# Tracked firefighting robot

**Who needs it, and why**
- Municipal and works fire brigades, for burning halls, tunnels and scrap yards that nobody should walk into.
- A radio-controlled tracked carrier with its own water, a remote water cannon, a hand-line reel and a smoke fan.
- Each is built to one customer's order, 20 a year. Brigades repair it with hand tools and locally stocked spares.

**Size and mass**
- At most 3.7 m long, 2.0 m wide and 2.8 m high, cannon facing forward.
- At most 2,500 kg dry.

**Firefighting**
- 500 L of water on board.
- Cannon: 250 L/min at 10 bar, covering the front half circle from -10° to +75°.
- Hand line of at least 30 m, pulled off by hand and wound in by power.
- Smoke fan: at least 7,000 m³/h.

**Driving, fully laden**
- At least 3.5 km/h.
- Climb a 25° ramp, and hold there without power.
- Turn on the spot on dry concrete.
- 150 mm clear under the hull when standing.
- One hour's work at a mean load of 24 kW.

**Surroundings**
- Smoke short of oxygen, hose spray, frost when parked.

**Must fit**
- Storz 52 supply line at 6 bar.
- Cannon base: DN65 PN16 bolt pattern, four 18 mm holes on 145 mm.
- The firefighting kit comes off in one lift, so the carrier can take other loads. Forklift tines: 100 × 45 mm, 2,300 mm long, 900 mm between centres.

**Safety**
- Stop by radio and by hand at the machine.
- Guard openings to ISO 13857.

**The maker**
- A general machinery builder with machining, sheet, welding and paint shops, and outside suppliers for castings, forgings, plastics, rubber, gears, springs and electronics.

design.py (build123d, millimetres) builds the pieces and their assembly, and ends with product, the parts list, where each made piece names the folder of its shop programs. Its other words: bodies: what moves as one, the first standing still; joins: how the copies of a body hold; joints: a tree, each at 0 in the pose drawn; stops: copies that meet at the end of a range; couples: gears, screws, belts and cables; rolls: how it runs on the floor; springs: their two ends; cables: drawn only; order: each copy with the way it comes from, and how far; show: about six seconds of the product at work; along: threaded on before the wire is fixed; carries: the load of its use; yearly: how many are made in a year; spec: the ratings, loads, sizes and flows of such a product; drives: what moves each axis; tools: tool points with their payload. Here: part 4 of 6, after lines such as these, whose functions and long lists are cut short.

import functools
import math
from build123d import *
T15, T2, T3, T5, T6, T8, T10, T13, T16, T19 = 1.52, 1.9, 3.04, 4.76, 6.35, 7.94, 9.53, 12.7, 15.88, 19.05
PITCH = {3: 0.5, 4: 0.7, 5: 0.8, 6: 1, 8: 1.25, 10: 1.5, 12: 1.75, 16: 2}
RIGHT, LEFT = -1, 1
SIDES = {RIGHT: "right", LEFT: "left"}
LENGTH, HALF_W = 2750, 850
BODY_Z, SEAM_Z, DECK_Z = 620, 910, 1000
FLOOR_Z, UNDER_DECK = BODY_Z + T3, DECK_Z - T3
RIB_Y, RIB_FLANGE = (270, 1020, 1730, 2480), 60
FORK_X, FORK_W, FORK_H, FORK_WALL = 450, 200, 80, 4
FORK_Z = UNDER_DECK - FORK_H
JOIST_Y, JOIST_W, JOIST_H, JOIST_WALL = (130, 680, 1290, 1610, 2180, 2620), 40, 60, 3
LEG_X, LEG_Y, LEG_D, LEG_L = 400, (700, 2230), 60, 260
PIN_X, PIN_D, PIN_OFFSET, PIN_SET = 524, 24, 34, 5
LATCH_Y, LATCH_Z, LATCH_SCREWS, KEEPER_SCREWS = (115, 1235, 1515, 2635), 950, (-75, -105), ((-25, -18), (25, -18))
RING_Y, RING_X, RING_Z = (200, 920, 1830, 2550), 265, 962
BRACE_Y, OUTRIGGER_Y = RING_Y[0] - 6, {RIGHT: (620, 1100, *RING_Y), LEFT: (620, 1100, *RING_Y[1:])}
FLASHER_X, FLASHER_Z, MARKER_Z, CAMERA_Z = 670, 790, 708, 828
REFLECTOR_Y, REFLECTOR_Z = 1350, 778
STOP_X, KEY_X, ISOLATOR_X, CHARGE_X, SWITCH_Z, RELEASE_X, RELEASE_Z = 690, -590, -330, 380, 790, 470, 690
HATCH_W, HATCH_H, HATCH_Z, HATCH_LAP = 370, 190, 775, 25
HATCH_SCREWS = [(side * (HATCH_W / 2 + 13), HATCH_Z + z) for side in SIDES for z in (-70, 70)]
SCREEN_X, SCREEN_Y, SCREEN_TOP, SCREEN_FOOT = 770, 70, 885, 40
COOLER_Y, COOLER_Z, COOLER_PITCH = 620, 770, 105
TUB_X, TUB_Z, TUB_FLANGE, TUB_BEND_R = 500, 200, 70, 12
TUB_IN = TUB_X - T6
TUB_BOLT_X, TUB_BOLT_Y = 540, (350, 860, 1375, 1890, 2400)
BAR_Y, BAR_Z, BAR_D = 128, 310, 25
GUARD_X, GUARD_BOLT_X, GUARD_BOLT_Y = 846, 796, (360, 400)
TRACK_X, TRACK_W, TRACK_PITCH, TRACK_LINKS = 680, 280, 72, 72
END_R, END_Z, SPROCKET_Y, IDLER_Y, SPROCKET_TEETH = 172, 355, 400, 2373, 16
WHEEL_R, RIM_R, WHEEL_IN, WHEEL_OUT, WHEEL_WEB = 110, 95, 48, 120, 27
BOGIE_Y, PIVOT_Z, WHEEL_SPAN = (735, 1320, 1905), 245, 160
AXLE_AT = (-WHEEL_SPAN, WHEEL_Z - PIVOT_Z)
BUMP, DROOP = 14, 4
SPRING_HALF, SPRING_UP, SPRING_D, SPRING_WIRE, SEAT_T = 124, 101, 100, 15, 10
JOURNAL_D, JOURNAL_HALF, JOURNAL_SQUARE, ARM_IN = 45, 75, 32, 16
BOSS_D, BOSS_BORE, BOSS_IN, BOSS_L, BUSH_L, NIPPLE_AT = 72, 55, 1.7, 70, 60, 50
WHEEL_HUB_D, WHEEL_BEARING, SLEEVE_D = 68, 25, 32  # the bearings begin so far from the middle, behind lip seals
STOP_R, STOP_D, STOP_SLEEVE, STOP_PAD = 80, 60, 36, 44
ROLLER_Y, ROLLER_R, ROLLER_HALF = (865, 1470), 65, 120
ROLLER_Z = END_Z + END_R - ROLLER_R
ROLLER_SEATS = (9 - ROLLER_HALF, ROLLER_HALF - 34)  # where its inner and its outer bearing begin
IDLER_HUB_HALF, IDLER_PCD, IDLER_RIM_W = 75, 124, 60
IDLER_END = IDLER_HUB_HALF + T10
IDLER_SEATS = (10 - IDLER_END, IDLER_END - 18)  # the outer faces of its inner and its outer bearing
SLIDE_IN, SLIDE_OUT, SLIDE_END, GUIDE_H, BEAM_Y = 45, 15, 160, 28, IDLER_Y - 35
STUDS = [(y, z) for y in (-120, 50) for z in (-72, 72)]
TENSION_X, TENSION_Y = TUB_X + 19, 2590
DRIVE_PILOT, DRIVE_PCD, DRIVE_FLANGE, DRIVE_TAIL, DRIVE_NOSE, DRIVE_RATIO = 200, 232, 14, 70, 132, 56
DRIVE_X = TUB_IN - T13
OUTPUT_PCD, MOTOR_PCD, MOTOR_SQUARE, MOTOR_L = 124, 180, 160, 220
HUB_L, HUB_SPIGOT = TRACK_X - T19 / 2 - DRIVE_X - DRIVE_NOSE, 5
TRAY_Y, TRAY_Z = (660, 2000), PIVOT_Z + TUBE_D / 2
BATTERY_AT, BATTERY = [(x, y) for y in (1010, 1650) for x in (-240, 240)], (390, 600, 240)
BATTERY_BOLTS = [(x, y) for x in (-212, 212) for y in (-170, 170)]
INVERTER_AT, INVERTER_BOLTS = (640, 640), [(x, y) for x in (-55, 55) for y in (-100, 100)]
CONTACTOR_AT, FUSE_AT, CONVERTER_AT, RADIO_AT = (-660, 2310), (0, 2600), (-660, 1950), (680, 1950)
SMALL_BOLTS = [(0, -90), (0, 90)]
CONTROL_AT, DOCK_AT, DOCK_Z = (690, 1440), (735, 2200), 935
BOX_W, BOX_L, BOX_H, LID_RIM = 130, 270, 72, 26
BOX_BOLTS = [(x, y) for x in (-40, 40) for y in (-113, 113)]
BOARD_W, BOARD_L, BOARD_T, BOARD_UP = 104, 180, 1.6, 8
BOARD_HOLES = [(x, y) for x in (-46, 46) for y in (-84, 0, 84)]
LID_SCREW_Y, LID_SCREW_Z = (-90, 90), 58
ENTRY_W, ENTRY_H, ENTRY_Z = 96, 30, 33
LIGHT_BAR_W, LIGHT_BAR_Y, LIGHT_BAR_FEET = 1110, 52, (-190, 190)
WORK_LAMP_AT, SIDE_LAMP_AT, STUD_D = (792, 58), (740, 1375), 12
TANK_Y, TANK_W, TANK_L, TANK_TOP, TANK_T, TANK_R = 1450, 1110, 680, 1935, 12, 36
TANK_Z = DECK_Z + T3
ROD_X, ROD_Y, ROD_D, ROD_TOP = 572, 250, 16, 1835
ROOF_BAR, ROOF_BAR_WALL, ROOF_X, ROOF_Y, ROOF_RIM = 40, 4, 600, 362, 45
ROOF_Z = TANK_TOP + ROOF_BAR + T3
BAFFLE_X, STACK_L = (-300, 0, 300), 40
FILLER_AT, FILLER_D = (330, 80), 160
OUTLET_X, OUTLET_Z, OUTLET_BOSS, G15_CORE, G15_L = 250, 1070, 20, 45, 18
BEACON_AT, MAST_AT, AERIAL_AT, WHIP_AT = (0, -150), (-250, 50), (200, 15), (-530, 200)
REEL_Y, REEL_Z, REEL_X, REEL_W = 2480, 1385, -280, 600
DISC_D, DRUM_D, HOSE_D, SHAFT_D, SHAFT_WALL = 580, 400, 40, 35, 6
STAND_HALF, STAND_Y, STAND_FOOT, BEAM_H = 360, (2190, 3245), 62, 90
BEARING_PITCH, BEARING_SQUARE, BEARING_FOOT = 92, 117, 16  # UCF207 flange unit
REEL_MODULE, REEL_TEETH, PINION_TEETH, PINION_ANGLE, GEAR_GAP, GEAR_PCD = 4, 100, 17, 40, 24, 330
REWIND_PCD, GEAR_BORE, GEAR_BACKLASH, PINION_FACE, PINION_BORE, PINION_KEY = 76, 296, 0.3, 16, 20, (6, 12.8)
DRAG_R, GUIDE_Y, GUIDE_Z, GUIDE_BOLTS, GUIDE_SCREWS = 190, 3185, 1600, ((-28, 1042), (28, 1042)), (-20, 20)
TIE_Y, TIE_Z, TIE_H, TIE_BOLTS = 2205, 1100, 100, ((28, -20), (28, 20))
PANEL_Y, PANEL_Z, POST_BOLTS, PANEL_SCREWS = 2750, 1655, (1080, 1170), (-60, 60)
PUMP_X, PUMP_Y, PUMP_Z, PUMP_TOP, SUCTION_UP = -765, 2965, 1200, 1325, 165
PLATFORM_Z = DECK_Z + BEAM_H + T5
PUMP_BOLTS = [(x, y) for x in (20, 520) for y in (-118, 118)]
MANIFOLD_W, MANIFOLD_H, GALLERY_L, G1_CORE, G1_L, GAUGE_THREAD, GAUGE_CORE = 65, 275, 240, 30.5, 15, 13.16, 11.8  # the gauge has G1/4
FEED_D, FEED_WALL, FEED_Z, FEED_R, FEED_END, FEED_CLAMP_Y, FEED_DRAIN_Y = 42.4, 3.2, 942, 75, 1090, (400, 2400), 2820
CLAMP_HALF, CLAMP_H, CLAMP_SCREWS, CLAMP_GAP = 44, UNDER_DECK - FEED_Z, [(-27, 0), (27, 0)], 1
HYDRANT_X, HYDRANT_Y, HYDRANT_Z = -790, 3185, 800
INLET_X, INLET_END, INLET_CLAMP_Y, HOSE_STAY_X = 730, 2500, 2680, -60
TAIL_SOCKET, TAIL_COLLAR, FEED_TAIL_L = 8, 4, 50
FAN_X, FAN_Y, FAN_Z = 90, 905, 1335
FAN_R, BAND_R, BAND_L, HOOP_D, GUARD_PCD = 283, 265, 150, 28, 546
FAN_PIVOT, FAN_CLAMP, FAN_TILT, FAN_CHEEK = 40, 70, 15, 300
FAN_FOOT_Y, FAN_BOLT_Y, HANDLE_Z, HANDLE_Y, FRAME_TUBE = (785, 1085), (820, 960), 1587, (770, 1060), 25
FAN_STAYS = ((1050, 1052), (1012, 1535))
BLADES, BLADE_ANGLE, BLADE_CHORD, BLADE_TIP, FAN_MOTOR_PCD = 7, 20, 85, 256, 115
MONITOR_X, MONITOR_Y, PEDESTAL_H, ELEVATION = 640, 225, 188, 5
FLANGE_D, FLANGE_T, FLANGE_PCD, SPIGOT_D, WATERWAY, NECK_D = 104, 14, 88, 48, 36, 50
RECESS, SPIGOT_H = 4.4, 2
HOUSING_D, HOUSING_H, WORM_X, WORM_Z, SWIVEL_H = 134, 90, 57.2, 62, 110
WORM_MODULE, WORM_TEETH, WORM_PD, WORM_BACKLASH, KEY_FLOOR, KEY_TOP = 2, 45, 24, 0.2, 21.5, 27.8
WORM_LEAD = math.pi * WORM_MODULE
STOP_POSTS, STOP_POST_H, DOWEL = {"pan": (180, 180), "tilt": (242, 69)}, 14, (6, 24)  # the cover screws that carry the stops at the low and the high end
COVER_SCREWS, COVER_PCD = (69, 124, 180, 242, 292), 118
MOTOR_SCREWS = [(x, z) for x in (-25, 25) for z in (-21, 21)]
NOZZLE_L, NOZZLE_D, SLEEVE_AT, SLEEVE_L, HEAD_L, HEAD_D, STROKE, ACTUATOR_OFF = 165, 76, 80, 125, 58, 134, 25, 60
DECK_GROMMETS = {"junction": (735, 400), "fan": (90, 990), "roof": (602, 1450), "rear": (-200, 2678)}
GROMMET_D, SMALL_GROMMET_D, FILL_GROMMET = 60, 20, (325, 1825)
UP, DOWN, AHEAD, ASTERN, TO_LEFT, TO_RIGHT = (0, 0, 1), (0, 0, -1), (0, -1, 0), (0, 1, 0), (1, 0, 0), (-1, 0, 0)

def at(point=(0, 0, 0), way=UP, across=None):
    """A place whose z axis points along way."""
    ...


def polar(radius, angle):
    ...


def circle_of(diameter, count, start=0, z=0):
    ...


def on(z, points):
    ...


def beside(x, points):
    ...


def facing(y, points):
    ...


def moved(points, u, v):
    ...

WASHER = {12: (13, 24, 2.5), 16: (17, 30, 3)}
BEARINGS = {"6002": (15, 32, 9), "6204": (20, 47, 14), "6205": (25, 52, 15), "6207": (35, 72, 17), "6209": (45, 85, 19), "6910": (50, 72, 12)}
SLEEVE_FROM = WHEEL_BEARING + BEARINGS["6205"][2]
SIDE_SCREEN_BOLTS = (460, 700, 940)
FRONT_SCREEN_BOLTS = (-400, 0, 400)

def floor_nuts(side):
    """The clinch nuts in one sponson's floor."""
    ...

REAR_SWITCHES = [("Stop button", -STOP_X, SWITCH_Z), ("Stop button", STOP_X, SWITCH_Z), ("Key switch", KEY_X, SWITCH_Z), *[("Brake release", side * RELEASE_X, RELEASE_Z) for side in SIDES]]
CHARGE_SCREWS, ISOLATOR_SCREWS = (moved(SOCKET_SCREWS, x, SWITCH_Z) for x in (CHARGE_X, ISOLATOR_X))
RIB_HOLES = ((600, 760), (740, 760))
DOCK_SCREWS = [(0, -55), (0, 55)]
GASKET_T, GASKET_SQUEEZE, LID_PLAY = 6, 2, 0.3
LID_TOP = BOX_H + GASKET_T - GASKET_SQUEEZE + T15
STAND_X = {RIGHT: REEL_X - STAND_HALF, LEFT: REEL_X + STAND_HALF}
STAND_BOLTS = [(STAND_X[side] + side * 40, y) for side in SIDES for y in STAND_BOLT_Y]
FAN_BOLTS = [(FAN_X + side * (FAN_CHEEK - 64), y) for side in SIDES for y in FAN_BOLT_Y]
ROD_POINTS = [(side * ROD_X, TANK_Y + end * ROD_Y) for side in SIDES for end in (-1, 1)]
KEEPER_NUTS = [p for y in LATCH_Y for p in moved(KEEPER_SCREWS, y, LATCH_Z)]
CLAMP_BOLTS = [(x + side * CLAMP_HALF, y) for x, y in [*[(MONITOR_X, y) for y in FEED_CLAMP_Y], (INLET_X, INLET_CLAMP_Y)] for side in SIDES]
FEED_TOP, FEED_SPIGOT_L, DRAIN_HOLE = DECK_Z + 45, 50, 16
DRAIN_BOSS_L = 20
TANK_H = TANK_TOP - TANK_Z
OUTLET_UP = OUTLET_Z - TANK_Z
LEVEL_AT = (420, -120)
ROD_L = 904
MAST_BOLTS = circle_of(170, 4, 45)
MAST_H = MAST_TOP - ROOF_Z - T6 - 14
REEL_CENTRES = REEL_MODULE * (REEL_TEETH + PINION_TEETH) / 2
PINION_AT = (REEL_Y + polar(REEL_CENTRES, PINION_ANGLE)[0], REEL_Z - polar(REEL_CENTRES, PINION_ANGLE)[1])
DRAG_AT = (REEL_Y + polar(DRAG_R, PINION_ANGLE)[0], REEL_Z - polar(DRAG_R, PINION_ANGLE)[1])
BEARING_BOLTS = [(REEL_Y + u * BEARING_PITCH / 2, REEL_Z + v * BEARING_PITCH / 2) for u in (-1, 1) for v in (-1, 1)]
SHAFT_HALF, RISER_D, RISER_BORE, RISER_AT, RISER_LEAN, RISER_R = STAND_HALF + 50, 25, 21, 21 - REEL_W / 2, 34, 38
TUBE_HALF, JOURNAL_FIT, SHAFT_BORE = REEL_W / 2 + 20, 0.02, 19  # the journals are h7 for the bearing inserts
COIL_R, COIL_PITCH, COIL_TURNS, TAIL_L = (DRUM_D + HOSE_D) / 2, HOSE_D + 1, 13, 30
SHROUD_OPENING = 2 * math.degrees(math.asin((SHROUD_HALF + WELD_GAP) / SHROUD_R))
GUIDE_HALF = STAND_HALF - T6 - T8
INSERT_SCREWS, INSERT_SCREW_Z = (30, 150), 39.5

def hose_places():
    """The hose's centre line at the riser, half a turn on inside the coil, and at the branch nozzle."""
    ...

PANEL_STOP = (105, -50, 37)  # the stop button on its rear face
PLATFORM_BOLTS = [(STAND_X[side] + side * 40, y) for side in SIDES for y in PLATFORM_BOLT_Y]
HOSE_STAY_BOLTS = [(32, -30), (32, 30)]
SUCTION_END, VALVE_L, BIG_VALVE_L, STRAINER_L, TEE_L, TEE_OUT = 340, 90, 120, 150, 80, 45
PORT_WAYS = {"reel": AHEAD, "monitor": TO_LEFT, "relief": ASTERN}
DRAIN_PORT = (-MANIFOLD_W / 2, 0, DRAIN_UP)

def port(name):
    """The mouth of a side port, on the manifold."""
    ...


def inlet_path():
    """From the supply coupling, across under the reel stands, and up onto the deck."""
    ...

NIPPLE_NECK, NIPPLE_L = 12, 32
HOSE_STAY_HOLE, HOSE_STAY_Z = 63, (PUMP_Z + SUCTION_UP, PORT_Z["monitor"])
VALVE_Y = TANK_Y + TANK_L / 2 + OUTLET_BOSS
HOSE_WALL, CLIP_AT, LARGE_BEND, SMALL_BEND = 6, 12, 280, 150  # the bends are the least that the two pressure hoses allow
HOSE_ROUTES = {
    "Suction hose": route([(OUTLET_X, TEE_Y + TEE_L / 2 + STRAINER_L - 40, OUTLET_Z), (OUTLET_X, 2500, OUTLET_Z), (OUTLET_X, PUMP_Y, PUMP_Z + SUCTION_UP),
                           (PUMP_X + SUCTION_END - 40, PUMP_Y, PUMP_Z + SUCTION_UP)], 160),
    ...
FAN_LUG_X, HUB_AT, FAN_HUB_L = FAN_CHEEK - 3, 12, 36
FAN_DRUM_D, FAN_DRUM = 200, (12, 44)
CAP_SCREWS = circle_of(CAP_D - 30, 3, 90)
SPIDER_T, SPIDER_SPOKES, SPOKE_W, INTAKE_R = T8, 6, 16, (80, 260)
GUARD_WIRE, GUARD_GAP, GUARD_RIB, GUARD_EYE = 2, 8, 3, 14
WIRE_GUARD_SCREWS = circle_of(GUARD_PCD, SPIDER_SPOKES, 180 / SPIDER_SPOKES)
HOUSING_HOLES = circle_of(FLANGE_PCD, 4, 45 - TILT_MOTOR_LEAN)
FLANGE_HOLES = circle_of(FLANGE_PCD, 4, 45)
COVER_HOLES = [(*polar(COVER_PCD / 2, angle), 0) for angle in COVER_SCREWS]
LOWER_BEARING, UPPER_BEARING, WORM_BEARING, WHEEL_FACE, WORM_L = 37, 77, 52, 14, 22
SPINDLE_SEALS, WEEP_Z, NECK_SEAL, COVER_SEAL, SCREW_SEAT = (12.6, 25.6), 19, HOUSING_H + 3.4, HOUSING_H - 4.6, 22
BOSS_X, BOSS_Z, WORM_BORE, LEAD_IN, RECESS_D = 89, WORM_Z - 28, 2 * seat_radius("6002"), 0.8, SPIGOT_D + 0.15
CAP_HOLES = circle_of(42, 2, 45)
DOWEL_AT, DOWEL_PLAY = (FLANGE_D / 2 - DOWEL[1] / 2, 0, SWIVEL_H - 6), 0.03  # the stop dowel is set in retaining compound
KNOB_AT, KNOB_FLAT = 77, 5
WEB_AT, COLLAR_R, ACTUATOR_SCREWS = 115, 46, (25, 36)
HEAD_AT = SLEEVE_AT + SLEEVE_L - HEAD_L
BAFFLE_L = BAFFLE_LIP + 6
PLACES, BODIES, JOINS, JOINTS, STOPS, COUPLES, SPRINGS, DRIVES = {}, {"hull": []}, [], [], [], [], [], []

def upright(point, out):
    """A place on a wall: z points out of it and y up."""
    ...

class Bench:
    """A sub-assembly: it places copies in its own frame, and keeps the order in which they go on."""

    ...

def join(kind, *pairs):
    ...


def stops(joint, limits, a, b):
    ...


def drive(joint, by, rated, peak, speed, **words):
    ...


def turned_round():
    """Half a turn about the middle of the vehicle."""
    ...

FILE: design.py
def build_arm(frame, arm, wheel):
    """A bell crank with its twin wheel; pivot and hub are packed with grease between their seals."""
    bench, centre = Bench(arm, frame, arm), (*AXLE_AT, 0)
    plate = bench.put("Bogie arm", Pos(0, 0, ARM_IN))
    boss = bench.put("Pivot boss", Pos(0, 0, BOSS_IN), weld=plate)
    hub = bench.put("Wheel hub", Pos(centre), weld=plate)
    bench.put("Spring seat", at((-SPRING_HALF, SPRING_UP, 0), TO_LEFT), TO_LEFT, 40, weld=plate)
    pad = bench.put("Stop pad", Rot(0, 0, BUMP) * at((STOP_D / 2, -STOP_R, ARM_IN + T16 / 2), TO_LEFT), weld=plate)
    bench.put("Pivot bush", Pos(0, 0, BOSS_IN), press=boss)
    bench.put("Grease nipple", at((BOSS_D / 2, 0, BOSS_IN + NIPPLE_AT), TO_LEFT), TO_LEFT, 10)
    axle, tyres = bench.put("Wheel axle", Pos(centre), travel=150, body=wheel), []
    for way in (UP, DOWN):
        along = lambda z: at(Vector(centre) + Vector(way) * z, way)
        bench.put("Lip seal 45x55x4", at(Vector(0, 0, BOSS_IN + BOSS_L / 2) + Vector(way) * (BUSH_L / 2 + 0.2), way), way, 20, press=boss)
        inner, outer = bench.bearing("6205", along(WHEEL_BEARING), way, wheel, arm)
        join("press", (inner, axle), (outer, hub))
        bench.put("Seal sleeve", along(SLEEVE_FROM), way, 40, wheel)
        bench.put("Lip seal 32x52x7", along(SLEEVE_FROM + 0.5), way, 40, press=hub)
        disc = Bench(f"{wheel} disc {len(tyres) + 1}", frame * along(WHEEL_IN), wheel)
        tyres.append(disc.put("Tyre", overmould=disc.put("Road wheel")))
        bench.mount(disc, way)
        bench.put("Hub cap", along(WHEEL_IN + WHEEL_WEB), way, body=wheel)
        bench.screws("Cap screw M10x40", [along(WHEEL_IN + WHEEL_WEB + 23).position], way, wheel)
    bench.joint(arm, "hull", (0, 0, 0), DOWN, [-DROOP, BUMP])
    bench.joint(wheel, arm, centre, UP if frame.z_axis.direction.X > 0 else DOWN)
    return bench, plate, pad, tyres


def build_bogie(shop, side, number):
    """Two bell cranks with a coil spring between their horns, drawn together on the bench and slid on their pivot as one. Gives the wheels."""
    name, y, out = SIDES[side], BOGIE_Y[number], (side, 0, 0)
    along = lambda w, z=0: (side * (TRACK_X + w), y, PIVOT_Z + z)
    ends = [[side * TRACK_X, y + end * SPRING_HALF, PIVOT_Z + SPRING_UP] for end in (-1, 1)]
    bogie, arms, wheels = Bench(f"{name} bogie {number + 1}"), {}, []
    for way, count in ((1, 2 * number + 1), (-1, 2 * number + 2)):
        arm, wheel = f"{name} arm {count}", f"{name} wheel {count}"
        bench, plate, pad, tyres = build_arm(upright(along(0), (way, 0, 0)), arm, wheel)
        bogie.mount(bench, ASTERN, 300)
        if way > 0:
            spring = bogie.put("Bogie spring", at(ends[0], ASTERN), ASTERN, 300, arm)
        arms[way], wheels = (arm, plate, pad), wheels + [(wheel, tyres)]
    bogie.put("Thrust washer", at(along(-1.5), out), DOWN, 200)
    shop.put("Thrust washer", at(along(-JOURNAL_HALF), out), out, 180)
    shop.mount(bogie, out, 260)
    shop.put("Thrust washer", at(along(JOURNAL_HALF - 3), out), out, 60)
    stop = Bench(f"{name} stop {number + 1}", at(along(0, -STOP_R), out))
    buffer = stop.put("Stop buffer", travel=130, glue=stop.put("Stop sleeve"))
    shop.mount(stop, out, 240)
    shop.put("Bogie link", upright(along(JOURNAL_HALF), out), out)
    shop.put("Idler washer", at(along(JOURNAL_HALF + T13), out), out)
    shop.screws("Hex bolt M12x25", [along(JOURNAL_HALF + T13 + 6)], out)
    shop.screws("Hex bolt M16x180", [along(JOURNAL_HALF + T13, -STOP_R)], out)
    SPRINGS.append({"copy": spring, "from": [arms[1][0], ends[0]], "to": [arms[-1][0], ends[1]]})
    for arm, plate, pad in arms.values():
        stops(arm, [-DROOP], plate, buffer)
        stops(arm, [BUMP], pad, buffer)
    return wheels


def build_roller(shop, side, y, stub):
    name, out = f"{SIDES[side]} roller {ROLLER_Y.index(y) + 1}", (side, 0, 0)
    bench = Bench(name, at((side * TRACK_X, y, ROLLER_Z), out), name)
    roller, seat = bench.put("Return roller"), ROLLER_SEATS[1]
    for number, z, way in (("6205", ROLLER_SEATS[0], DOWN), ("6204", seat, UP)):
        inner, outer = bench.bearing(number, Pos(0, 0, z), way, "hull", name)
        join("press", (inner, stub), (outer, roller))
    bench.put("Lip seal 32x52x7", at((0, 0, ROLLER_SEATS[0] - 1), DOWN), DOWN, 20, press=roller)
    shop.mount(bench, out, 260)
    shop.put("Roller washer", bench.frame * Pos(0, 0, seat + 14), out)
    shop.screws("Hex bolt M10x20", [bench.point((0, 0, seat + 20))], out)
    shop.put("End cap 80x10", bench.frame * Pos(0, 0, ROLLER_HALF), out, 20, name, press=roller)
    shop.joint(name, "hull", bench.point((0, 0, 0)), TO_LEFT)
    return name, [roller]


def build_idler(shop, side, bracket):
    name, out = SIDES[side], (side, 0, 0)
    slide, wheel, screw = f"{name} idler slide", f"{name} idler", f"{name} tension screw"
    carrier = Bench(slide, body=slide)
    plate = carrier.put("Idler slide", at((side * TUB_X, IDLER_Y, END_Z), out))
    stub = carrier.put("Idler stub", at((side * TRACK_X, IDLER_Y, END_Z), out), out, weld=plate)
    lug = carrier.put("Tension lug", at((side * TENSION_X, IDLER_Y + SLIDE_END, END_Z), ASTERN, out), ASTERN, weld=plate)
    shop.mount(carrier, out)
    studs = moved(STUDS, IDLER_Y, END_Z)
    bushes = shop.put("Guide bush", [at(p, out) for p in beside(side * TUB_X, studs)], out, 40)
    shop.screws("Hex bolt M16x55", beside(side * (TUB_X + GUIDE_H), studs), out)
    collar = shop.put("Lock nut M16", at((side * TENSION_X, TENSION_Y, END_Z), AHEAD), out, body=screw)
    spindle = shop.screws("Hex bolt M16x130", [(side * TENSION_X, TENSION_Y + T19, END_Z)], ASTERN, screw)[0]
    bench, end, rims = Bench(wheel, at((side * TRACK_X, IDLER_Y, END_Z), out), wheel), IDLER_END, []
    hub = bench.put("Idler hub")
    for number, way, seat in zip(("6209", "6207"), (-1, 1), IDLER_SEATS):
        inner, outer = bench.bearing(number, at((0, 0, seat - way * BEARINGS[number][2]), (0, 0, way)), (0, 0, way), slide, wheel)
        join("press", (inner, stub), (outer, hub))
        disc = Bench(f"{wheel} disc {len(rims) + 1}", bench.frame * at((0, 0, way * IDLER_HUB_HALF), (0, 0, way)), wheel)
        rims.append(disc.put("Idler rim", Pos(0, 0, T10 / 2), weld=disc.put("Idler disc")))
        bench.mount(disc, (0, 0, way))
        bench.screws("Hex bolt M10x25", circle_of(IDLER_PCD, 5, z=way * end), (0, 0, way))
    bench.put("Lip seal 55x85x8", at((0, 0, IDLER_SEATS[0] - 1), DOWN), DOWN, 20, press=hub)
    shop.mount(bench, out, 240)
    shop.put("Idler washer", bench.frame * Pos(0, 0, IDLER_SEATS[1]), out, body=slide)
    shop.screws("Hex bolt M12x25", [bench.point((0, 0, IDLER_SEATS[1] + 6))], out, slide)
    shop.put("End cap 72x9", bench.frame * Pos(0, 0, end), out, 20, wheel, press=hub)
    turns = 360 / PITCH[16]
    shop.joint(screw, "hull", (side * TENSION_X, TENSION_Y, END_Z), AHEAD, [-SLIDE_IN * turns, SLIDE_OUT * turns], holds_by=[collar, bracket])
    shop.joint(slide, "hull", (side * TUB_X, IDLER_Y, END_Z), ASTERN, [-SLIDE_IN, SLIDE_OUT], "slide")
    shop.joint(wheel, slide, bench.point((0, 0, 0)), TO_LEFT)
    COUPLES.append({"follows": slide, "drive": screw, "ratio": 1 / turns, "between": [lug, spindle]})
    stops(slide, (-SLIDE_IN, SLIDE_OUT), plate, bushes[0])
    return wheel, rims


def build_drive(shop, side):
    """Reducer from inside, motor and brake on its tail, sprocket on its flange."""
    name = SIDES[side]
    wheel, rotor = f"{name} sprocket", f"{name} drive rotor"
    bench = Bench(f"{name} drive", at((side * DRIVE_X, SPROCKET_Y, END_Z), (side, 0, 0), UP))
    bench.steps = shop.steps
    _, output, sun = bench.unit({"Reducer case": "hull", "Reducer output": wheel, "Reducer sun": rotor}, Location(), [(0, 0, -DRIVE_NOSE - 10), (400, 0, 0)])
    bench.screws("Cap screw M10x25", circle_of(DRIVE_PCD, 8, 22.5, -DRIVE_FLANGE), DOWN, path=[(0, 0, -120), (500, 0, 0)])
    motor = Bench(f"{name} motor", bench.frame * Pos(0, 0, -DRIVE_TAIL))
    parts = motor.unit({"Drive stator": "hull", "Drive rotor": rotor}, Location(), UP)
    motor.put("Drive brake", at((0, 0, -MOTOR_L), DOWN), DOWN)
    motor.screws("Cap screw M6x20", circle_of(112, 3, z=-MOTOR_L - 10), DOWN)
    bench.mount(motor, [(0, 0, -60), (400, 0, 0)])
    bench.screws("Cap screw M10x30", circle_of(MOTOR_PCD, 4, 45, -DRIVE_TAIL - 14), DOWN, path=[(0, 0, -320), (500, 0, 0)])
    bench.put("Sprocket hub", Pos(0, 0, DRIVE_NOSE), travel=200, body=wheel)
    sprocket = bench.put("Sprocket", Pos(0, 0, DRIVE_NOSE + HUB_L), [(0, 0, HUB_SPIGOT + 0.5), (0, side * 500, 0)], body=wheel)
    bench.screws("Hex bolt M12x100", circle_of(OUTPUT_PCD, 8, z=DRIVE_NOSE + HUB_L + T19), UP, wheel)
    for joint in (wheel, rotor):
        shop.joint(joint, "hull", bench.point((0, 0, 0)), TO_LEFT)
    COUPLES.append({"follows": rotor, "drive": wheel, "ratio": DRIVE_RATIO, "between": [sun, output], "unit": True})
    # 20 N m at 180 A and 40 N m at the 360 A limit, through 56:1 at 95%: 4.2 km/h. At 2700 kg a skid turn asks 1050 N m, a 30 degree ramp 1320
    drive(wheel, parts, 1060, 2130, 364, brake=True)
    return wheel, sprocket


def build_running_gear(shop, seats):
    for side in SIDES:
        wheels = [wheel for number in range(len(BOGIE_Y)) for wheel in build_bogie(shop, side, number)]
        driver, sprocket = build_drive(shop, side)
        wheels += [build_roller(shop, side, y, seats[side, y]) for y in ROLLER_Y] + [build_idler(shop, side, seats[side, "bracket"])]
        track = shop.put("Track", Pos(side * TRACK_X, 0, 0), "wound")
        for wheel, tyres in wheels:
            COUPLES.append({"follows": wheel, "drive": driver, "between": [tyres[0], sprocket], "belt": track})


def build_control_box(name, frame, board):
    bench = Bench(name, frame)
    box = bench.put("Control box")
    bench.put("Cable entry", at((0, -BOX_L / 2, ENTRY_Z), AHEAD), AHEAD, 12, snap=box)
    bench.put(board, Pos(0, 0, BOARD_UP))
    bench.screws("Cap screw M3x6", on(BOARD_UP + BOARD_T, BOARD_HOLES), UP)
    return bench


def close_control_box(parent, box):
    bench = Bench(box.name, box.frame)
    bench.steps = parent.steps
    bench.put("Sealing washer", [Pos(*p, T15) for p in BOX_BOLTS])
    bench.screws("Cap screw M6x12", on(T15 + 1, BOX_BOLTS), UP)
    lid = Bench(f"{box.name} lid", box.frame)
    lid.put("Lid gasket", Pos(0, 0, BOX_H - GASKET_SQUEEZE), DOWN, 40, glue=lid.put("Control lid", at((0, 0, LID_TOP), DOWN)))
    bench.mount(lid, UP, 40)
    for side in SIDES:
        bench.screws("Button screw M4x8", [(side * (BOX_W / 2 + T15 + LID_PLAY), y, LID_SCREW_Z) for y in LID_SCREW_Y], (side, 0, 0))


def studded(bench, parts, place, thickness=T3, studs=((0, 0, 0),), nut="Nut M12", path=None):
    """A lamp or switch on a sheet, with a nut on each stud."""
    way = place.z_axis.direction
    copies = bench.unit(dict.fromkeys(parts, "hull"), place, way, 60)
    bench.put(nut, [place * at((p[0], p[1], -thickness), DOWN) for p in studs], path or -way, 50 if nut == "Ring nut" else 19)
    return copies


def build_body(shop):
    """Welded, powder coated and fitted with its lamps, then bolted on the tub."""
    bench, panels, ends = Bench("body"), {}, []
    for side, name in SIDES.items():
        half = Bench(f"{name} panel")
        panels[side] = half.put(f"Side panel {name}")
        half.clinch(6, on(BODY_Z, floor_nuts(side)), DOWN, panels[side])
        half.clinch(6, [(side * (HALF_W - T3), y, LATCH_Z + z) for y in LATCH_Y for z in LATCH_SCREWS], (-side, 0, 0), panels[side])
        ribs = [Pos(0, y, 0) if side == LEFT else turned_round() * Pos(0, y, 0) for y in RIB_Y]
        half.put("Body rib", ribs, (-side, 0, 0), 360, weld=panels[side])
        bench.mount(half, (side, 0, 0))
    front = Bench("front panel")
    front.clinch(6, [(x, SCREEN_Y + SCREEN_FOOT - 14, BODY_Z) for x in FRONT_SCREEN_BOLTS], DOWN, front.put("Front panel", weld=list(panels.values())))
    bench.mount(front, AHEAD, 300)
    rear = Bench("rear panel")
    sheet = rear.put("Rear panel", turned_round(), weld=list(panels.values()))
    rear.clinch(6, facing(LENGTH - T3, HATCH_SCREWS + CHARGE_SCREWS), AHEAD, sheet)
    rear.clinch(6, on(BODY_Z, moved(SMALL_BOLTS, *FUSE_AT)), DOWN, sheet)
    bench.mount(rear, ASTERN, 300)
    for side, flip in ((LEFT, Location()), (RIGHT, turned_round())):
        # The trim is pressed on the edge from a coil
        bench.put("Edge trim", [flip * Pos(x, y, z) for y in RIB_Y[1:3] for x, z in RIB_HOLES], "wound")
        pin = flip * Pos(PIN_X, RIB_Y[0] + PIN_OFFSET, FORK_Z)
        bench.put("Deck pin", pin)
        for name, under in (("Washer M12", T5), ("Hex bolt M12x25", T5 + WASHER[12][2])):
            bench.screws(name, [(pin * Pos(0, 0, -under)).position], DOWN, path=[(0, 0, -28), (-side * 300, 0, 0), (0, 0, 300)])
        bench.put("Reflector", upright((side * HALF_W, REFLECTOR_Y, REFLECTOR_Z), (side, 0, 0)), (side, 0, 0), glue=panels[side])
        for name, z in (("Flasher", FLASHER_Z), ("Marker lamp", MARKER_Z)):
            studded(bench, [name], upright((side * FLASHER_X, 0, z), AHEAD), path=[(0, 70, 0), (0, 0, 300)])
    studded(bench, ["Drive camera"], upright((0, 0, CAMERA_Z), AHEAD))
    for name, x, z in REAR_SWITCHES:
        studded(bench, [name], upright((x, LENGTH, z), ASTERN), nut="Ring nut")
    bench.put("Charge socket", upright((CHARGE_X, LENGTH, SWITCH_Z), ASTERN), ASTERN, 60)
    bench.screws("Cap screw M6x16", facing(LENGTH + 6, CHARGE_SCREWS), ASTERN)
    bench.put("Isolator", upright((ISOLATOR_X, LENGTH - T3, SWITCH_Z), ASTERN), [(0, -100, 0), (0, 0, 300)])
    bench.screws("Button screw M6x12", facing(LENGTH, ISOLATOR_SCREWS), ASTERN)
    shop.mount(bench, UP)
    for side in SIDES:
        shop.bolts("Hex bolt M10x25", [(side * TUB_BOLT_X, y, FLOOR_Z) for y in TUB_BOLT_Y], UP, T3 + T6)


def build_guards(shop):
    for end in (Location(), turned_round()):
        bench = Bench("guards", end)
        bench.steps = shop.steps
        for side, name in SIDES.items():
            out = (side, 0, 0)
            bench.put("Guard bar", at((side * TUB_X, BAR_Y, BAR_Z), out), AHEAD)
            bench.screws("Hex bolt M10x25", [(side * TUB_IN, BAR_Y, BAR_Z)], (-side, 0, 0))
            bench.put(f"Guard {name}", way=out)
            bench.screws("Hex bolt M10x25", [(side * GUARD_X, BAR_Y, BAR_Z)], out)
            bench.bolts("Hex bolt M10x25", [(side * GUARD_BOLT_X, y, FLOOR_Z) for y in GUARD_BOLT_Y], UP, T3 + T8, path=[(0, 0, 30), (-side * 120, 0, 0), (0, 0, 400)])


def build_electrics(shop):
    front = Bench("front screen", Pos(0, SCREEN_Y, 0))
    front.put("Screen grommet", at((0, 0, CAMERA_Z), AHEAD), AHEAD, 12, snap=front.put("Front screen", Pos(0, 0, FLOOR_Z)))
    shop.mount(front, UP, 300)
    shop.screws("Cap screw M6x10", [(x, SCREEN_Y + SCREEN_FOOT - 14, FLOOR_Z + T2) for x in FRONT_SCREEN_BOLTS], UP)
    for side, name in SIDES.items():
        bench = Bench(f"{name} screen", Pos(side * SCREEN_X, 0, FLOOR_Z) * Rot(0, 0, side * 90))
        sheet, centre = bench.put(f"Side screen {name}"), (side * COOLER_Y, COOLER_Z - FLOOR_Z)
        corners = [(centre[0] + side * k * COOLER_PITCH / 2, centre[1] + k * COOLER_PITCH / 2) for k in (-1, 1)]
        bench.clinch(4, facing(0, corners), AHEAD, sheet)
        bench.put("Cooling fan", at((centre[0], T2, centre[1]), ASTERN), ASTERN)
        bench.screws("Cap screw M4x45", facing(T2 + 38, corners), ASTERN)
        shop.mount(bench, [(0, 0, 12), (-side * 330, 0, 0), (0, 0, 400)])
        shop.screws("Cap screw M6x10", [(side * (SCREEN_X - SCREEN_FOOT + 14), y, FLOOR_Z + T2) for y in SIDE_SCREEN_BOLTS], UP)
        shop.put("Inverter", Pos(side * INVERTER_AT[0], INVERTER_AT[1], FLOOR_Z), UP, 300)
        shop.screws("Cap screw M6x20", on(FLOOR_Z + 10, moved(INVERTER_BOLTS, side * INVERTER_AT[0], INVERTER_AT[1])), UP)
    for name, place in (("Contactor", CONTACTOR_AT), ("Fuse box", FUSE_AT), ("Converter", CONVERTER_AT), ("Radio", RADIO_AT), ("Dock socket", DOCK_AT)):
        shop.put(name, Pos(*place, FLOOR_Z), [(0, 0, 10), (0, -10, 0), (0, 0, 300)] if place == FUSE_AT else UP, 300)
        shop.screws("Cap screw M6x12", on(FLOOR_Z + 4, moved(SMALL_BOLTS, *place)), UP)
    shop.put("Hatch cover", upright((0, LENGTH, HATCH_Z), ASTERN), ASTERN)
    shop.screws("Button screw M6x12", facing(LENGTH + T3, HATCH_SCREWS), ASTERN)
    box = build_control_box("vehicle box", Pos(*CONTROL_AT, FLOOR_Z), "Vehicle board")
    shop.mount(box, UP, 300)
    close_control_box(shop, box)
    for place in BATTERY_AT:
        shop.put("Battery", Pos(*place, TRAY_Z + T3), UP, 650)
        shop.screws("Cap screw M6x16", on(TRAY_Z + T3 + 5, moved(BATTERY_BOLTS, *place)), UP)


def clamp_pipe(bench, run, places):
    for place in places:
        way = place.z_axis.direction
        bench.put("Pipe clamp", place, way, 30, clamp=run)
        bench.put("Clamp cap", place, -way, 30, clamp=run)
        bench.screws("Cap screw M5x40", [(place * Pos(p)).position for p in on(-28, CLAMP_SCREWS)], -way)


def build_pallet(deck):
    plate = deck.put("Deck plate")
    middle = Pos(FORK_X, 0, FORK_Z + FORK_H / 2)
    forks = deck.put("Fork tube", [middle, turned_round() * middle], DOWN, weld=plate)
    joists = deck.put("Deck joist", [Pos(0, y, UNDER_DECK - JOIST_H / 2) for y in JOIST_Y], DOWN, weld=forks)
    doubler = deck.put("Monitor doubler", Pos(0, 0, UNDER_DECK), DOWN, weld=[plate, forks[0]])
    deck.put("Ring brace", Pos(0, BRACE_Y, 0), DOWN, weld=[plate, doubler, forks[0]])
    for side in SIDES:
        out = (side, 0, 0)
        deck.put("Deck outrigger", [Pos(0, y, 0) * Rot(0, 0, 90 - side * 90) for y in OUTRIGGER_Y[side]], DOWN, weld=[plate, forks[side == RIGHT]])
        deck.put("Deck leg", [Pos(side * LEG_X, y, FORK_Z) for y in LEG_Y], DOWN, weld=forks[side == RIGHT])
        deck.put("Lashing ring", [upright((side * HALF_W, y, RING_Z), out) for y in RING_Y], out, weld=plate)
    for end, way, joist in ((Location(), AHEAD, joists[0]), (turned_round(), ASTERN, joists[-1])):
        deck.put("Ring gusset", [end * Pos(side * RING_X, 0, 0) for side in SIDES], DOWN, weld=[plate, joist])
        deck.put("Lashing ring", [end * upright((side * RING_X, 0, RING_Z), AHEAD) for side in SIDES], way, weld=plate)
    for side in SIDES:
        out = (side, 0, 0)
        deck.clinch(6, beside(side * (HALF_W - T3), KEEPER_NUTS), (-side, 0, 0), plate)
        deck.put("Latch keeper", [upright((side * HALF_W, y, LATCH_Z), out) for y in LATCH_Y], out)
        deck.screws("Button screw M6x12", beside(side * (HALF_W + 3), KEEPER_NUTS), out)
    feed = Bench("feed pipe", Pos(MONITOR_X, 0, FEED_Z))
    run = feed.put("Feed pipe", Pos(0, MONITOR_Y, 0))
    tail = feed.put("Feed tail", Pos(0, PUMP_Y, FEED_END - FEED_Z), UP, 20, weld=run)
    feed.put("Feed spigot", Pos(0, MONITOR_Y, FEED_TOP - FEED_Z), UP, 20, weld=run)
    low = at((0, FEED_DRAIN_Y, -FEED_D / 2), DOWN)
    feed.put("Drain boss", low, DOWN, 20, weld=run)
    feed.put("Drain valve", low * Pos(0, 0, DRAIN_BOSS_L), DOWN, 16)
    clamp_pipe(feed, run, [Pos(0, y, 0) for y in FEED_CLAMP_Y])
    deck.mount(feed, DOWN, 240)
    deck.bolts("Hex bolt M8x30", on(DECK_Z, CLAMP_BOLTS[:-2]), UP, T3 + 12)
    deck.put("Dock plug", Pos(*DOCK_AT, UNDER_DECK), DOWN)
    deck.screws("Button screw M6x12", on(DECK_Z, moved(DOCK_SCREWS, *DOCK_AT)), UP)
    deck.put("Grommet", [Pos(*p, DECK_Z) for p in DECK_GROMMETS.values()], UP, 12, snap=plate)
    deck.put("Roof grommet", Pos(*FILL_GROMMET, DECK_Z), UP, 12, snap=plate)
    join("glue", studded(deck, ["Light bar", "Light bar lens"], Pos(0, LIGHT_BAR_Y, DECK_Z), studs=[(x, 0) for x in LIGHT_BAR_FEET]))
    for name, (x, y), swing in (("Work lamp", WORK_LAMP_AT, 45), ("Side lamp", SIDE_LAMP_AT, 90)):
        for side in SIDES:
            join("glue", studded(deck, [name, f"{name} lens"], Pos(side * x, y, DECK_Z) * Rot(0, 0, side * swing)))
    return tail


def hand_valve(bench, name, place, length, way):
    joint = name.lower()
    body, ball = bench.unit({name: "hull", f"{name} ball": joint}, place, way, 24)
    bench.joint(joint, "hull", (place * Pos(0, 0, length / 2)).position, -place.y_axis.direction, [0, 90], holds_by=[ball, body])
    stops(joint, (0, 90), ball, body)
    return body


def motor_valve(bench, name, place):
    """Its spring shuts it when the enable line drops."""
    joint = name.lower()
    parts = bench.unit({name: "hull", f"{name} ball": joint}, place, place.z_axis.direction, 20)
    bench.joint(joint, "hull", (place * Pos(0, 0, VALVE_L / 2)).position, place.y_axis.direction, [0, 90])
    drive(joint, parts, 15, 20, 30)
    return parts[0]


def build_tank(deck):
    base = Pos(0, TANK_Y, 0)
    deck.put("Tank tray", base * Pos(0, 0, DECK_Z))
    tank = Bench("tank", base * Pos(0, 0, TANK_Z))  # extrusion welded
    floor = tank.put("Tank floor")
    baffles = tank.put("Tank baffle", [at((x - TANK_T / 2, 0, TANK_T), TO_LEFT) for x in BAFFLE_X], weld=floor)
    walls, spigots = [], []
    for side, flip in ((LEFT, 0), (RIGHT, 180)):
        middle = Pos(0, 0, TANK_H / 2) * Rot(0, flip, 0)
        web = tank.put("Tank web", Pos(0, 0, TANK_T) * Rot(0, 0, flip), (side, 0, 0), weld=[floor, baffles[1 + side]])
        walls.append(tank.put("Tank wall", middle, (side, 0, 0), 600, weld=[floor, web, baffles[1], baffles[1 + side], *walls]))
        spigots.append(tank.put("Tank spigot", middle * at((OUTLET_X, TANK_L / 2, OUTLET_UP - TANK_H / 2), ASTERN), ASTERN, weld=walls[-1]))
    top = tank.put("Tank top", Pos(0, 0, TANK_H - TANK_T), weld=walls)
    neck = tank.put("Filler neck", Pos(*FILLER_AT, TANK_H - TANK_T), weld=top)
    tank.put("Level sensor", Pos(*LEVEL_AT, TANK_H))
    outlet = upright((OUTLET_X, VALVE_Y - TANK_Y, OUTLET_UP), ASTERN)
    hand_valve(tank, "Tank valve", outlet, BIG_VALVE_L, ASTERN)
    tee = at((outlet * Pos(0, 0, BIG_VALVE_L)).position, ASTERN)
    tank.put("Suction tee", tee, ASTERN, 24)
    fill = motor_valve(tank, "Fill valve", at((tee * Pos(TEE_OUT, 0, TEE_L / 2)).position, TO_LEFT, UP))
    strainer = tank.put("Strainer", tee * Pos(0, 0, TEE_L), ASTERN, 24)
    deck.mount(tank, UP, 800)
    roof = Bench("roof", base * Pos(0, 0, ROOF_Z))
    sheet = roof.put("Roof", at(way=DOWN))
    roof.put("Roof bar", [Pos(0, end * ROD_Y, -T3 - ROOF_BAR / 2) for end in (-1, 1)], DOWN, weld=sheet)
    roof.put("Roof grommet", Pos(*MAST_AT, 0), UP, 12, snap=sheet)
    mast = Bench("mast", roof.frame * Pos(*MAST_AT, T6))
    foot = mast.put("Mast plate", Pos(0, 0, -T6))
    tube = mast.put("Mast tube", weld=foot)
    mast.put("Mast gusset", [Rot(0, 0, angle) * at(way=AHEAD) for angle in range(0, 360, 90)], UP, 320, weld=[foot, tube])
    mast.put("Mast cap", Pos(0, 0, MAST_H), weld=tube)
    roof.mount(mast, UP)
    roof.bolts("Hex bolt M8x20", on(T6, moved(MAST_BOLTS, *MAST_AT)), UP, T6 + T3)
    roof.unit({"Camera dome": "hull", "Camera head": "hull"}, Pos(*MAST_AT, T6 + MAST_H + 14), UP, 30)
    for parts, place in ((["Beacon base", "Beacon lens"], BEACON_AT), (["Radio aerial"], AERIAL_AT), (["Whip aerial"], WHIP_AT)):
        studded(roof, parts, Pos(*place, 0))
    deck.mount(roof, UP)
    deck.screws("Washer M16", on(ROOF_Z, ROD_POINTS), UP)
    deck.screws("Hex bolt M16x140", on(ROOF_Z + WASHER[16][2], ROD_POINTS), UP)
    deck.put("Coupling nut", [Pos(*p, ROD_TOP) for p in ROD_POINTS], DOWN, 30)
    deck.put("Tie rod", [Pos(*p, ROD_TOP - 3) for p in ROD_POINTS], DOWN, ROD_L)
    deck.put("Spring stack", [at((*p, UNDER_DECK), DOWN) for p in ROD_POINTS], DOWN, 80)
    deck.put("Lock nut M16", [at((*p, UNDER_DECK - STACK_L), DOWN) for p in ROD_POINTS], DOWN, 32)
    deck.put("Filler cap", base * Pos(*FILLER_AT, TANK_TOP - TANK_T + 80), UP, 30, press=neck)
    return strainer, fill

def build_reel(deck):
    frame = at((REEL_X, REEL_Y, REEL_Z), TO_RIGHT) * Rot(0, 0, PINION_ANGLE)
    drum, face = Bench("reel drum", frame, "reel"), REEL_W / 2 + T3
    shaft = drum.put("Reel shaft")
    barrel = drum.put("Reel drum", travel=750)
    riser = drum.put("Reel riser", Pos(0, 0, RISER_AT), TO_LEFT, 220, weld=shaft)
    start, *_, end = hose_places()
    tail = drum.put("Reel tail", start * Pos(0, 0, -TAIL_L - TAIL_COLLAR), start.z_axis.direction, 20, weld=riser)
    for way in (DOWN, UP):
        disc = drum.put("Reel disc", at(Vector(way) * REEL_W / 2, way), way, 130, weld=[shaft, barrel])
        drum.put("Reel hoop", at(Vector(way) * (face - T3 / 2), way), way, 130, weld=disc)
        drum.put("Reel journal", at(Vector(way) * TUBE_HALF, way), way, 20, weld=shaft)  # welded between centres
    drum.put("Gear stud", [Pos(p) for p in circle_of(GEAR_PCD, 6, z=face)], weld=disc)
    gear = drum.put("Reel gear", Pos(0, 0, face + GEAR_GAP))
    drum.screws("Cap screw M8x20", circle_of(GEAR_PCD, 6, z=face + GEAR_GAP + T10), UP)
    line = drum.put("Reel hose", way="wound", press=tail)
    drum.put("Reel hose clip", start * Pos(0, 0, 8 - TAIL_L), "opened", clamp=line)
    drum.put("Branch nozzle", end, end.z_axis.direction, 300, crimp=line)
    reel = Bench("reel")
    reel.mount(drum, UP)
    tie = reel.put("Reel tie", at((REEL_X, TIE_Y, TIE_Z), ASTERN), AHEAD)
    for side, name in SIDES.items():
        stand, out, x = Bench(f"{name} reel stand"), (side, 0, 0), STAND_X[side]
        cheek = stand.put(f"Reel stand {name}", Pos(x, 0, 0))
        if side == RIGHT:
            stand.put("Pinion guard", frame * Pos(REEL_CENTRES, 0, STAND_HALF - T6), TO_LEFT, weld=cheek)
            band = stand.put("Gear guard band", frame * Pos(0, 0, STAND_HALF - T6) * Rot(0, 0, 180 + SHROUD_OPENING / 2), TO_LEFT, weld=cheek)
            stand.put("Gear guard ring", frame * Pos(0, 0, face + GEAR_GAP + T10 + 5), TO_LEFT, weld=band)
        seat = at((x, REEL_Y, REEL_Z), out)
        stand.unit({"Bearing flange": "hull", "Bearing insert": "reel"}, seat, out)
        stand.bolts("Hex bolt M12x40", beside(x + side * BEARING_FOOT, BEARING_BOLTS), out, BEARING_FOOT + T6)
        if side == RIGHT:
            face_at = frame * Pos(REEL_CENTRES, 0, STAND_HALF)
            motor = [stand.place("Rewind motor", at((x, *PINION_AT), out)), stand.place("Rewind shaft", face_at, "reel pinion")]
            stand.step(motor, out, 60)
            stand.screws("Cap screw M6x16", beside(x + T6, moved(circle_of(REWIND_PCD, 4), *PINION_AT)), TO_LEFT)
            pinion = stand.put("Reel pinion", face_at * Pos(0, 0, -36), TO_LEFT, 40, "reel pinion")
            stand.put("Set screw M6x6", face_at * at((PINION_KEY[1] - 0.3 + 6, 0, -13), TO_LEFT), face_at.x_axis.direction, 40, "reel pinion")
            stand.put("Panel post", at((x - T13, PANEL_Y, 0), TO_LEFT), out)
            stand.bolts("Hex bolt M8x30", [(x - T13, PANEL_Y, z) for z in POST_BOLTS], out, T13 + T6)
            panel = at((x - T13, PANEL_Y, PANEL_Z), out)
            join("glue", stand.unit({"Pump panel": "hull", "Pump display": "hull"}, panel, out))
            stand.put("Stop button", panel * at(PANEL_STOP, TO_LEFT), ASTERN, 50)
            stand.screws("Hex bolt M8x25", [(x, PANEL_Y + y, PANEL_Z) for y in PANEL_SCREWS], TO_LEFT)
        reel.mount(stand, out, 120)
        for angle in INSERT_SCREWS:
            screw = seat * Rot(0, 0, angle) * at(((SHAFT_D - JOURNAL_FIT) / 2 + 8, 0, INSERT_SCREW_Z), TO_LEFT)
            reel.put("Set screw M8x8", screw, screw.z_axis.direction, 12, "reel")
        reel.bolts("Hex bolt M8x20", beside(x, moved(TIE_BOLTS, TIE_Y, TIE_Z)), out, T6 + T3)
    reel.put("Drag brake", at((REEL_X + face, *DRAG_AT), TO_LEFT), TO_LEFT, 60)
    reel.put("Nut M16", at((STAND_X[LEFT], *DRAG_AT), TO_LEFT), TO_LEFT, 30)
    reel.put("Shaft plug", frame * at((0, 0, -SHAFT_HALF), DOWN), TO_LEFT, 20, "reel")
    swivel = reel.unit({"Swivel stem": "reel", "Swivel body": "hull"}, at((REEL_X - SHAFT_HALF, REEL_Y, REEL_Z), TO_RIGHT), TO_RIGHT, 20)[1]
    deck.mount(reel, UP)
    deck.bolts("Hex bolt M12x30", on(DECK_Z + T6, STAND_BOLTS), UP, T6 + T3)
    deck.joint("reel", "hull", frame.position, TO_RIGHT)
    deck.joint("reel pinion", "hull", (REEL_X, *PINION_AT), TO_RIGHT)
    COUPLES.append({"follows": "reel pinion", "drive": "reel", "ratio": -REEL_TEETH / PINION_TEETH, "between": [pinion, gear]})
    # 16 N m at 206 rpm, through 100:17; dragging the whole full hose asks 78 N m. Without current the motor's clutch is open, and the hose pulls off by hand
    drive("reel", motor, 88, 140, 210)
    return swivel


def build_inlet(deck):
    """Gives the tail on which the hydrant hose goes."""
    bench, path, under = Bench("inlet"), inlet_path(), [STAND_X[side] + side * 40 for side in SIDES]
    run, mouth = bench.put("Inlet pipe"), at(path @ 0, DOWN)
    tail = bench.put("Feed tail", at(path @ 1, AHEAD), AHEAD, 20, weld=run)
    bench.put("Inlet nipple", mouth, DOWN, 20, weld=run)
    bench.put("Hydrant coupling", mouth * Pos(0, 0, NIPPLE_NECK), DOWN, 24)
    clamps = [Pos(x, HYDRANT_Y, DECK_Z - CLAMP_H) * Rot(0, 0, 90) for x in under] + [at((INLET_X, INLET_CLAMP_Y, DECK_Z + CLAMP_H), DOWN)]
    clamp_pipe(bench, run, clamps)
    deck.mount(bench, ASTERN, 900)
    deck.bolts("Hex bolt M8x30", [(x, HYDRANT_Y + end * CLAMP_HALF, DECK_Z + T6) for x in under for end in (-1, 1)], UP, T6 + 12)
    deck.bolts("Hex bolt M8x30", on(DECK_Z + 12, CLAMP_BOLTS[-2:]), UP, 12 + T3)
    return tail


def build_hose_guide(deck):
    bench = Bench("hose guide", Pos(REEL_X, GUIDE_Y, 0))
    bench.put("Hose guide", Pos(0, 0, GUIDE_Z))
    for side in SIDES:
        out = (side, 0, 0)
        bench.put("Guide post", upright((side * GUIDE_HALF, 0, 0), out), out)
        bench.screws("Hex bolt M8x20", [(side * (GUIDE_HALF + T8), 0, GUIDE_Z + z) for z in GUIDE_SCREWS], out)
    deck.mount(bench, ASTERN, 200)
    for side in SIDES:
        deck.bolts("Hex bolt M10x30", beside(REEL_X + side * GUIDE_HALF, moved(GUIDE_BOLTS, GUIDE_Y, 0)), (-side, 0, 0), T8 + T6)


def build_pump(deck, swivel, strainer, fill, feed):
    """The hydrant feeds the tee between tank and strainer, so it fills the tank and supplies the pump; the relief valve spills back into the pump's suction."""
    bench, head = Bench("pump set"), Pos(PUMP_X, PUMP_Y, PUMP_TOP)
    bench.put("Pump platform", Pos(0, 0, PLATFORM_Z - T5))
    pump = bench.put("Pump", Pos(PUMP_X, PUMP_Y, PUMP_Z))
    bench.bolts("Hex bolt M10x30", on(PLATFORM_Z + 12, moved(PUMP_BOLTS, PUMP_X, PUMP_Y)), UP, 12 + T5)
    bench.put("Manifold", head, UP, 20)
    mouth = lambda name: head * upright(port(name), PORT_WAYS[name])
    hand_line = hand_valve(bench, "Reel valve", mouth("reel"), VALVE_L, AHEAD)
    valve = motor_valve(bench, "Monitor valve", mouth("monitor"))
    relief = bench.put("Relief valve", mouth("relief"), ASTERN, 20)
    bench.put("Drain cock", head * upright(DRAIN_PORT, TO_RIGHT), TO_RIGHT, 16)
    bench.put("Pressure gauge", head * Pos(0, 0, MANIFOLD_H), UP, 16)
    stay = bench.put("Hose stay", Pos(HOSE_STAY_X, PUMP_Y, PLATFORM_Z))
    bench.bolts("Hex bolt M8x20", on(PLATFORM_Z + T5, moved(HOSE_STAY_BOLTS, HOSE_STAY_X, PUMP_Y)), UP, 2 * T5)
    bench.put("Hose grommet", [at((HOSE_STAY_X, PUMP_Y, z), TO_RIGHT) for z in HOSE_STAY_Z], TO_RIGHT, 14, snap=stay)
    lines = {"Link hose": bench.put("Link hose", way=AHEAD, press=[swivel, hand_line])}
    deck.mount(bench, ASTERN, 500)
    deck.bolts("Hex bolt M10x25", on(PLATFORM_Z, PLATFORM_BOLTS[2:]), UP, T5 + T6)
    deck.bolts("Hex bolt M10x25", on(PLATFORM_Z, PLATFORM_BOLTS[:2]), UP, T5 + T6, path=[(0, 0, 50), (-300, 0, 0)])
    inlet = build_inlet(deck)
    build_hose_guide(deck)
    for name, tails in (("Suction hose", [strainer, pump]), ("Monitor hose", [valve, feed]), ("Hydrant hose", [inlet, fill]), ("Return hose", [relief, pump])):
        lines[name] = deck.put(name, way="threaded", press=tails)
    for name, line in lines.items():
        path, clip = HOSE_ROUTES[name], "Small" if name in ("Link hose", "Return hose") else "Large"
        deck.put(f"{clip} hose clip", [at(path @ end, (path % end) * way) * Pos(0, 0, CLIP_AT) for end, way in ((0, 1), (1, -1))], "opened", clamp=line)


def build_fan(deck):
    stand, cheeks, plugs = Bench("fan frame"), {}, []
    for side, name in SIDES.items():
        cheeks[side] = stand.put(f"Fan cheek {name}", Pos(FAN_X + side * FAN_CHEEK, 0, 0), (side, 0, 0))
        if side == RIGHT:
            stays = stand.put("Fan stay", [at((FAN_X, *p), TO_LEFT) for p in FAN_STAYS], TO_LEFT, weld=cheeks[side])
        else:
            join("weld", *[(stay, cheeks[side]) for stay in stays])
        x = FAN_X + side * (FAN_CHEEK + T6 / 2)
        handle = stand.put("Fan handle", at((x, HANDLE_Y[0], HANDLE_Z), ASTERN), weld=cheeks[side])
        plugs += [(at((x, y, HANDLE_Z), way), way, handle) for y, way in zip(HANDLE_Y, (AHEAD, ASTERN))]
    for place, way, handle in plugs:
        stand.put("Tube plug", place, way, 14, press=handle)
    deck.mount(stand, UP)
    deck.bolts("Hex bolt M8x20", on(DECK_Z + T6, FAN_BOLTS), UP, T6 + T3)
    head, front = Bench("fan head", at((FAN_X, FAN_Y, FAN_Z), AHEAD), "fan tilt"), BAND_L + T5
    guard = head.put("Fan rear guard", Pos(0, 0, -SPIDER_T))
    head.put("Fan lug", [at((x, 0, -FAN_PIVOT), TO_LEFT, DOWN) for x in (-FAN_LUG_X, FAN_LUG_X - T13)], DOWN, weld=guard)
    band = head.put("Fan band", Rot(0, 0, 90), weld=guard)
    for z in (HOOP_D / 2, BAND_L - HOOP_D / 2):
        head.put("Fan hoop", Pos(0, 0, z) * Rot(0, 0, -90), travel=160, weld=band)
    head.put("Fan ring", Pos(0, 0, BAND_L), weld=band)
    head.put("Fan wire guard", at((0, 0, -SPIDER_T), DOWN), DOWN)
    head.screws("Button screw M5x12", on(-SPIDER_T - GUARD_WIRE - GUARD_RIB, WIRE_GUARD_SCREWS), DOWN)
    motor = head.unit({"Fan stator": "fan tilt", "Fan rotor": "fan"}, Pos(0, 0, -SPIDER_T), DOWN)
    head.screws("Cap screw M8x20", circle_of(FAN_MOTOR_PCD, 4, 45), UP)
    impeller = Bench("impeller", head.frame * Pos(0, 0, HUB_AT), "fan")  # TIG welded in a jig, then balanced
    hub = impeller.put("Impeller hub")
    for angle in (360 * k / BLADES for k in range(BLADES)):
        impeller.put("Fan blade", Pos(0, 0, sum(FAN_DRUM) / 2) * Rot(0, 0, angle) * Rot(-BLADE_ANGLE, 0, 0), (*polar(1, angle), 0), 20, weld=hub)
    head.mount(impeller, UP, 160)
    head.put("Roller washer", Pos(0, 0, HUB_AT + FAN_HUB_L), body="fan")
    head.screws("Hex bolt M10x20", [(0, 0, HUB_AT + FAN_HUB_L + 6)], UP, "fan")
    grille = Bench("fan grille", head.frame * Pos(0, 0, front), "fan tilt")
    grille.put("Fan front guard")
    grille.put("Fan cap", Pos(0, 0, T3))
    grille.bolts("Button screw M6x20", on(T3 + T6, CAP_SCREWS), UP, T3 + T6)
    head.mount(grille, UP)
    head.screws("Button screw M5x8", circle_of(GUARD_PCD, 6, z=front + T3), UP)
    deck.mount(head, AHEAD, 320)
    for side in SIDES:
        out, x, y = (side, 0, 0), FAN_X + side * FAN_CHEEK, FAN_Y + FAN_PIVOT
        washers = deck.put("Friction washer", [at((x - side * 3, y, FAN_Z + z), out) for z in (0, FAN_CLAMP)], ASTERN, 130, "fan tilt")
        deck.screws("Washer M12", [(x + side * T6, y, FAN_Z)], out, "fan tilt")
        deck.put("Shoulder screw", at((x + side * (12 - 3), y, FAN_Z), out), out, 30, "fan tilt")
        knob = deck.put("Star knob", at((x + side * T6, y, FAN_Z + FAN_CLAMP), out), out, 26, "fan tilt")
    deck.joint("fan tilt", "hull", (FAN_X, FAN_Y + FAN_PIVOT, FAN_Z), TO_RIGHT, [0, FAN_TILT], holds_by=[washers[1], cheeks[LEFT]])
    stops("fan tilt", (0, FAN_TILT), knob, cheeks[LEFT])
    head.joint("fan", "fan tilt", (0, 0, 0), UP)
    drive("fan", motor, 7, 14, 17400)


def build_swivel(monitor, name, frame, fixed, swing, limits, speed):
    """A worm-driven water swivel, built up on its spigot and packed with grease; swing is where its spindle stands. Cap and motor are set on flange sealant."""
    worm_body = f"{name} worm"
    bench = Bench(f"{name} swivel", frame, fixed)
    bench.steps = monitor.steps
    bench.put("Flange seal", Pos(0, 0, (SPIGOT_H + RECESS) / 2), UP, 10)
    housing = bench.put("Gear housing", travel=30)
    bench.screws("Cap screw M6x35", on(SCREW_SEAT, HOUSING_HOLES), UP, path=[(0, 0, HOUSING_H + 16)])
    core = Bench(f"{name} spindle", frame * Rot(0, 0, swing), name)
    spindle = core.put("Swivel spindle")
    dowel = core.put("Dowel", at(DOWEL_AT, TO_LEFT), TO_LEFT, 20, glue=spindle)
    core.put("Neck seal", Pos(0, 0, NECK_SEAL), DOWN, 100)
    cover = core.put("Gear cover", Rot(0, 0, -swing), DOWN, body=fixed)
    core.put("Cover seal", Pos(0, 0, COVER_SEAL), DOWN, 100, fixed)
    inner, outer = core.bearing("6910", Pos(0, 0, UPPER_BEARING), DOWN, name, fixed)
    join("press", (inner, spindle), (outer, cover))
    core.put("Key", Pos(KEY_FLOOR, 0, WORM_Z), TO_LEFT, 60)
    wheel = core.put("Worm wheel", Pos(0, 0, WORM_Z), DOWN)
    inner, outer = core.bearing("6910", Pos(0, 0, LOWER_BEARING), DOWN, name, fixed)
    join("press", (inner, spindle), (outer, housing))
    core.put("Circlip", Pos(0, 0, LOWER_BEARING - 2), DOWN, 30, snap=spindle)
    for z in SPINDLE_SEALS[::-1]:
        core.put("Spindle seal", Pos(0, 0, z), DOWN, 30)
    bench.mount(core, UP)
    for angle, (x, y, _) in zip(COVER_SCREWS, COVER_HOLES):
        ends = [limit for limit, post in zip(limits, STOP_POSTS[name]) if post == angle]
        if ends:
            stops(name, ends, dowel, bench.put("Stop post", Pos(x, y, HOUSING_H + 6), travel=30))
        bench.screws("Cap screw M5x30" if ends else "Cap screw M5x16", [(x, y, HOUSING_H + 6 + STOP_POST_H * bool(ends))], UP)
    bench.put("Grease nipple", at((BOSS_X, 0, WORM_Z), TO_LEFT), TO_LEFT, 10)
    axis, half = at((WORM_X, 0, WORM_Z), ASTERN, TO_RIGHT) * Rot(0, 0, -swing * WORM_TEETH), HOUSING_D / 2
    worm = bench.put("Worm", axis, AHEAD, 160, worm_body, {"lead": WORM_LEAD, "at": bench.point(axis.position)})
    for way in (AHEAD, ASTERN):
        inner, outer = bench.bearing("6002", at(axis.position + Vector(way) * WORM_BEARING, way), way, worm_body, fixed)
        join("press", (inner, worm), (outer, housing))
    end = at((WORM_X, half, WORM_Z), ASTERN, UP)
    bench.put("Lip seal 12x22x5", end, ASTERN, 30, press=bench.put("Worm cap", end, ASTERN, 40))
    bench.screws("Cap screw M4x12", facing(half + 5, moved(CAP_HOLES, WORM_X, WORM_Z)), ASTERN)
    bench.put("Override knob", axis * Pos(0, 0, KNOB_AT), ASTERN, 20, worm_body)
    bench.put("Set screw M5x12", axis * at((KNOB_FLAT + 12, 0, KNOB_AT + 7), TO_LEFT), axis.x_axis.direction, 18, worm_body)
    motor = [bench.place("Monitor motor", at((WORM_X, -half, WORM_Z), AHEAD)), bench.place("Monitor motor shaft", axis * at((0, 0, -half), DOWN), worm_body)]
    bench.step(motor, AHEAD, 20)
    bench.screws("Cap screw M4x12", facing(-half - 6, moved(MOTOR_SCREWS, WORM_X, WORM_Z)), AHEAD)
    bench.joint(name, fixed, (0, 0, WORM_Z), UP if name == "pan" else DOWN, limits)
    bench.joint(worm_body, fixed, axis.position, ASTERN if name == "pan" else AHEAD)
    COUPLES.append({"follows": worm_body, "drive": name, "ratio": -WORM_TEETH, "between": [worm, wheel]})
    # 3 N m at 3.8 A and 4.5 N m at the 5.5 A limit, through a 45:1 worm at 40%. It has no brake: the worm locks itself
    drive(name, motor, 54, 80, speed, brake=True)


def flanged(monitor, joint, bench, body, holes_at, name="Cap screw M6x25"):
    """Sets the next length of waterway on a spigot: O-ring, piece, and four screws through the cast flange."""
    way = joint.z_axis.direction
    monitor.put("Flange seal", joint * Pos(0, 0, (SPIGOT_H + RECESS) / 2), way, 10, body)
    monitor.mount(bench, way, 30)
    monitor.screws(name, [(joint * Pos(p)).position for p in on(holes_at * FLANGE_T, FLANGE_HOLES)], way * holes_at, body)


def single(name, place, body):
    bench = Bench(name.lower(), place, body)
    bench.put(name)
    return bench


def build_nozzle(frame):
    bench = Bench("nozzle", frame, "tilt")
    bench.put("Nozzle body")
    bench.put("Nozzle baffle", Pos(0, 0, WEB_AT + 12))
    bench.screws("Cap screw M8x50", [(0, 0, WEB_AT + 12 + BAFFLE_L)], UP)
    bench.put("Nozzle sleeve", Pos(0, 0, SLEEVE_AT), travel=150, body="sleeve")
    actuator = bench.unit({"Nozzle actuator": "tilt", "Nozzle rod": "sleeve"}, Location(), AHEAD, 40)
    bench.screws("Cap screw M4x16", [(0, -COLLAR_R - 7, z) for z in ACTUATOR_SCREWS], AHEAD)
    bench.put("Cap screw M5x30", Pos(0, -ACTUATOR_OFF, HEAD_AT + 20), UP, 90, "sleeve")
    bench.joint("sleeve", "tilt", (0, 0, SLEEVE_AT), UP, [-STROKE, 0], "slide")
    drive("sleeve", actuator, 150, 300, 7)
    return bench


PAN_FRAME = Pos(MONITOR_X, MONITOR_Y, DECK_Z + PEDESTAL_H)
NECK_FRAME = PAN_FRAME * Pos(0, 0, SWIVEL_H)
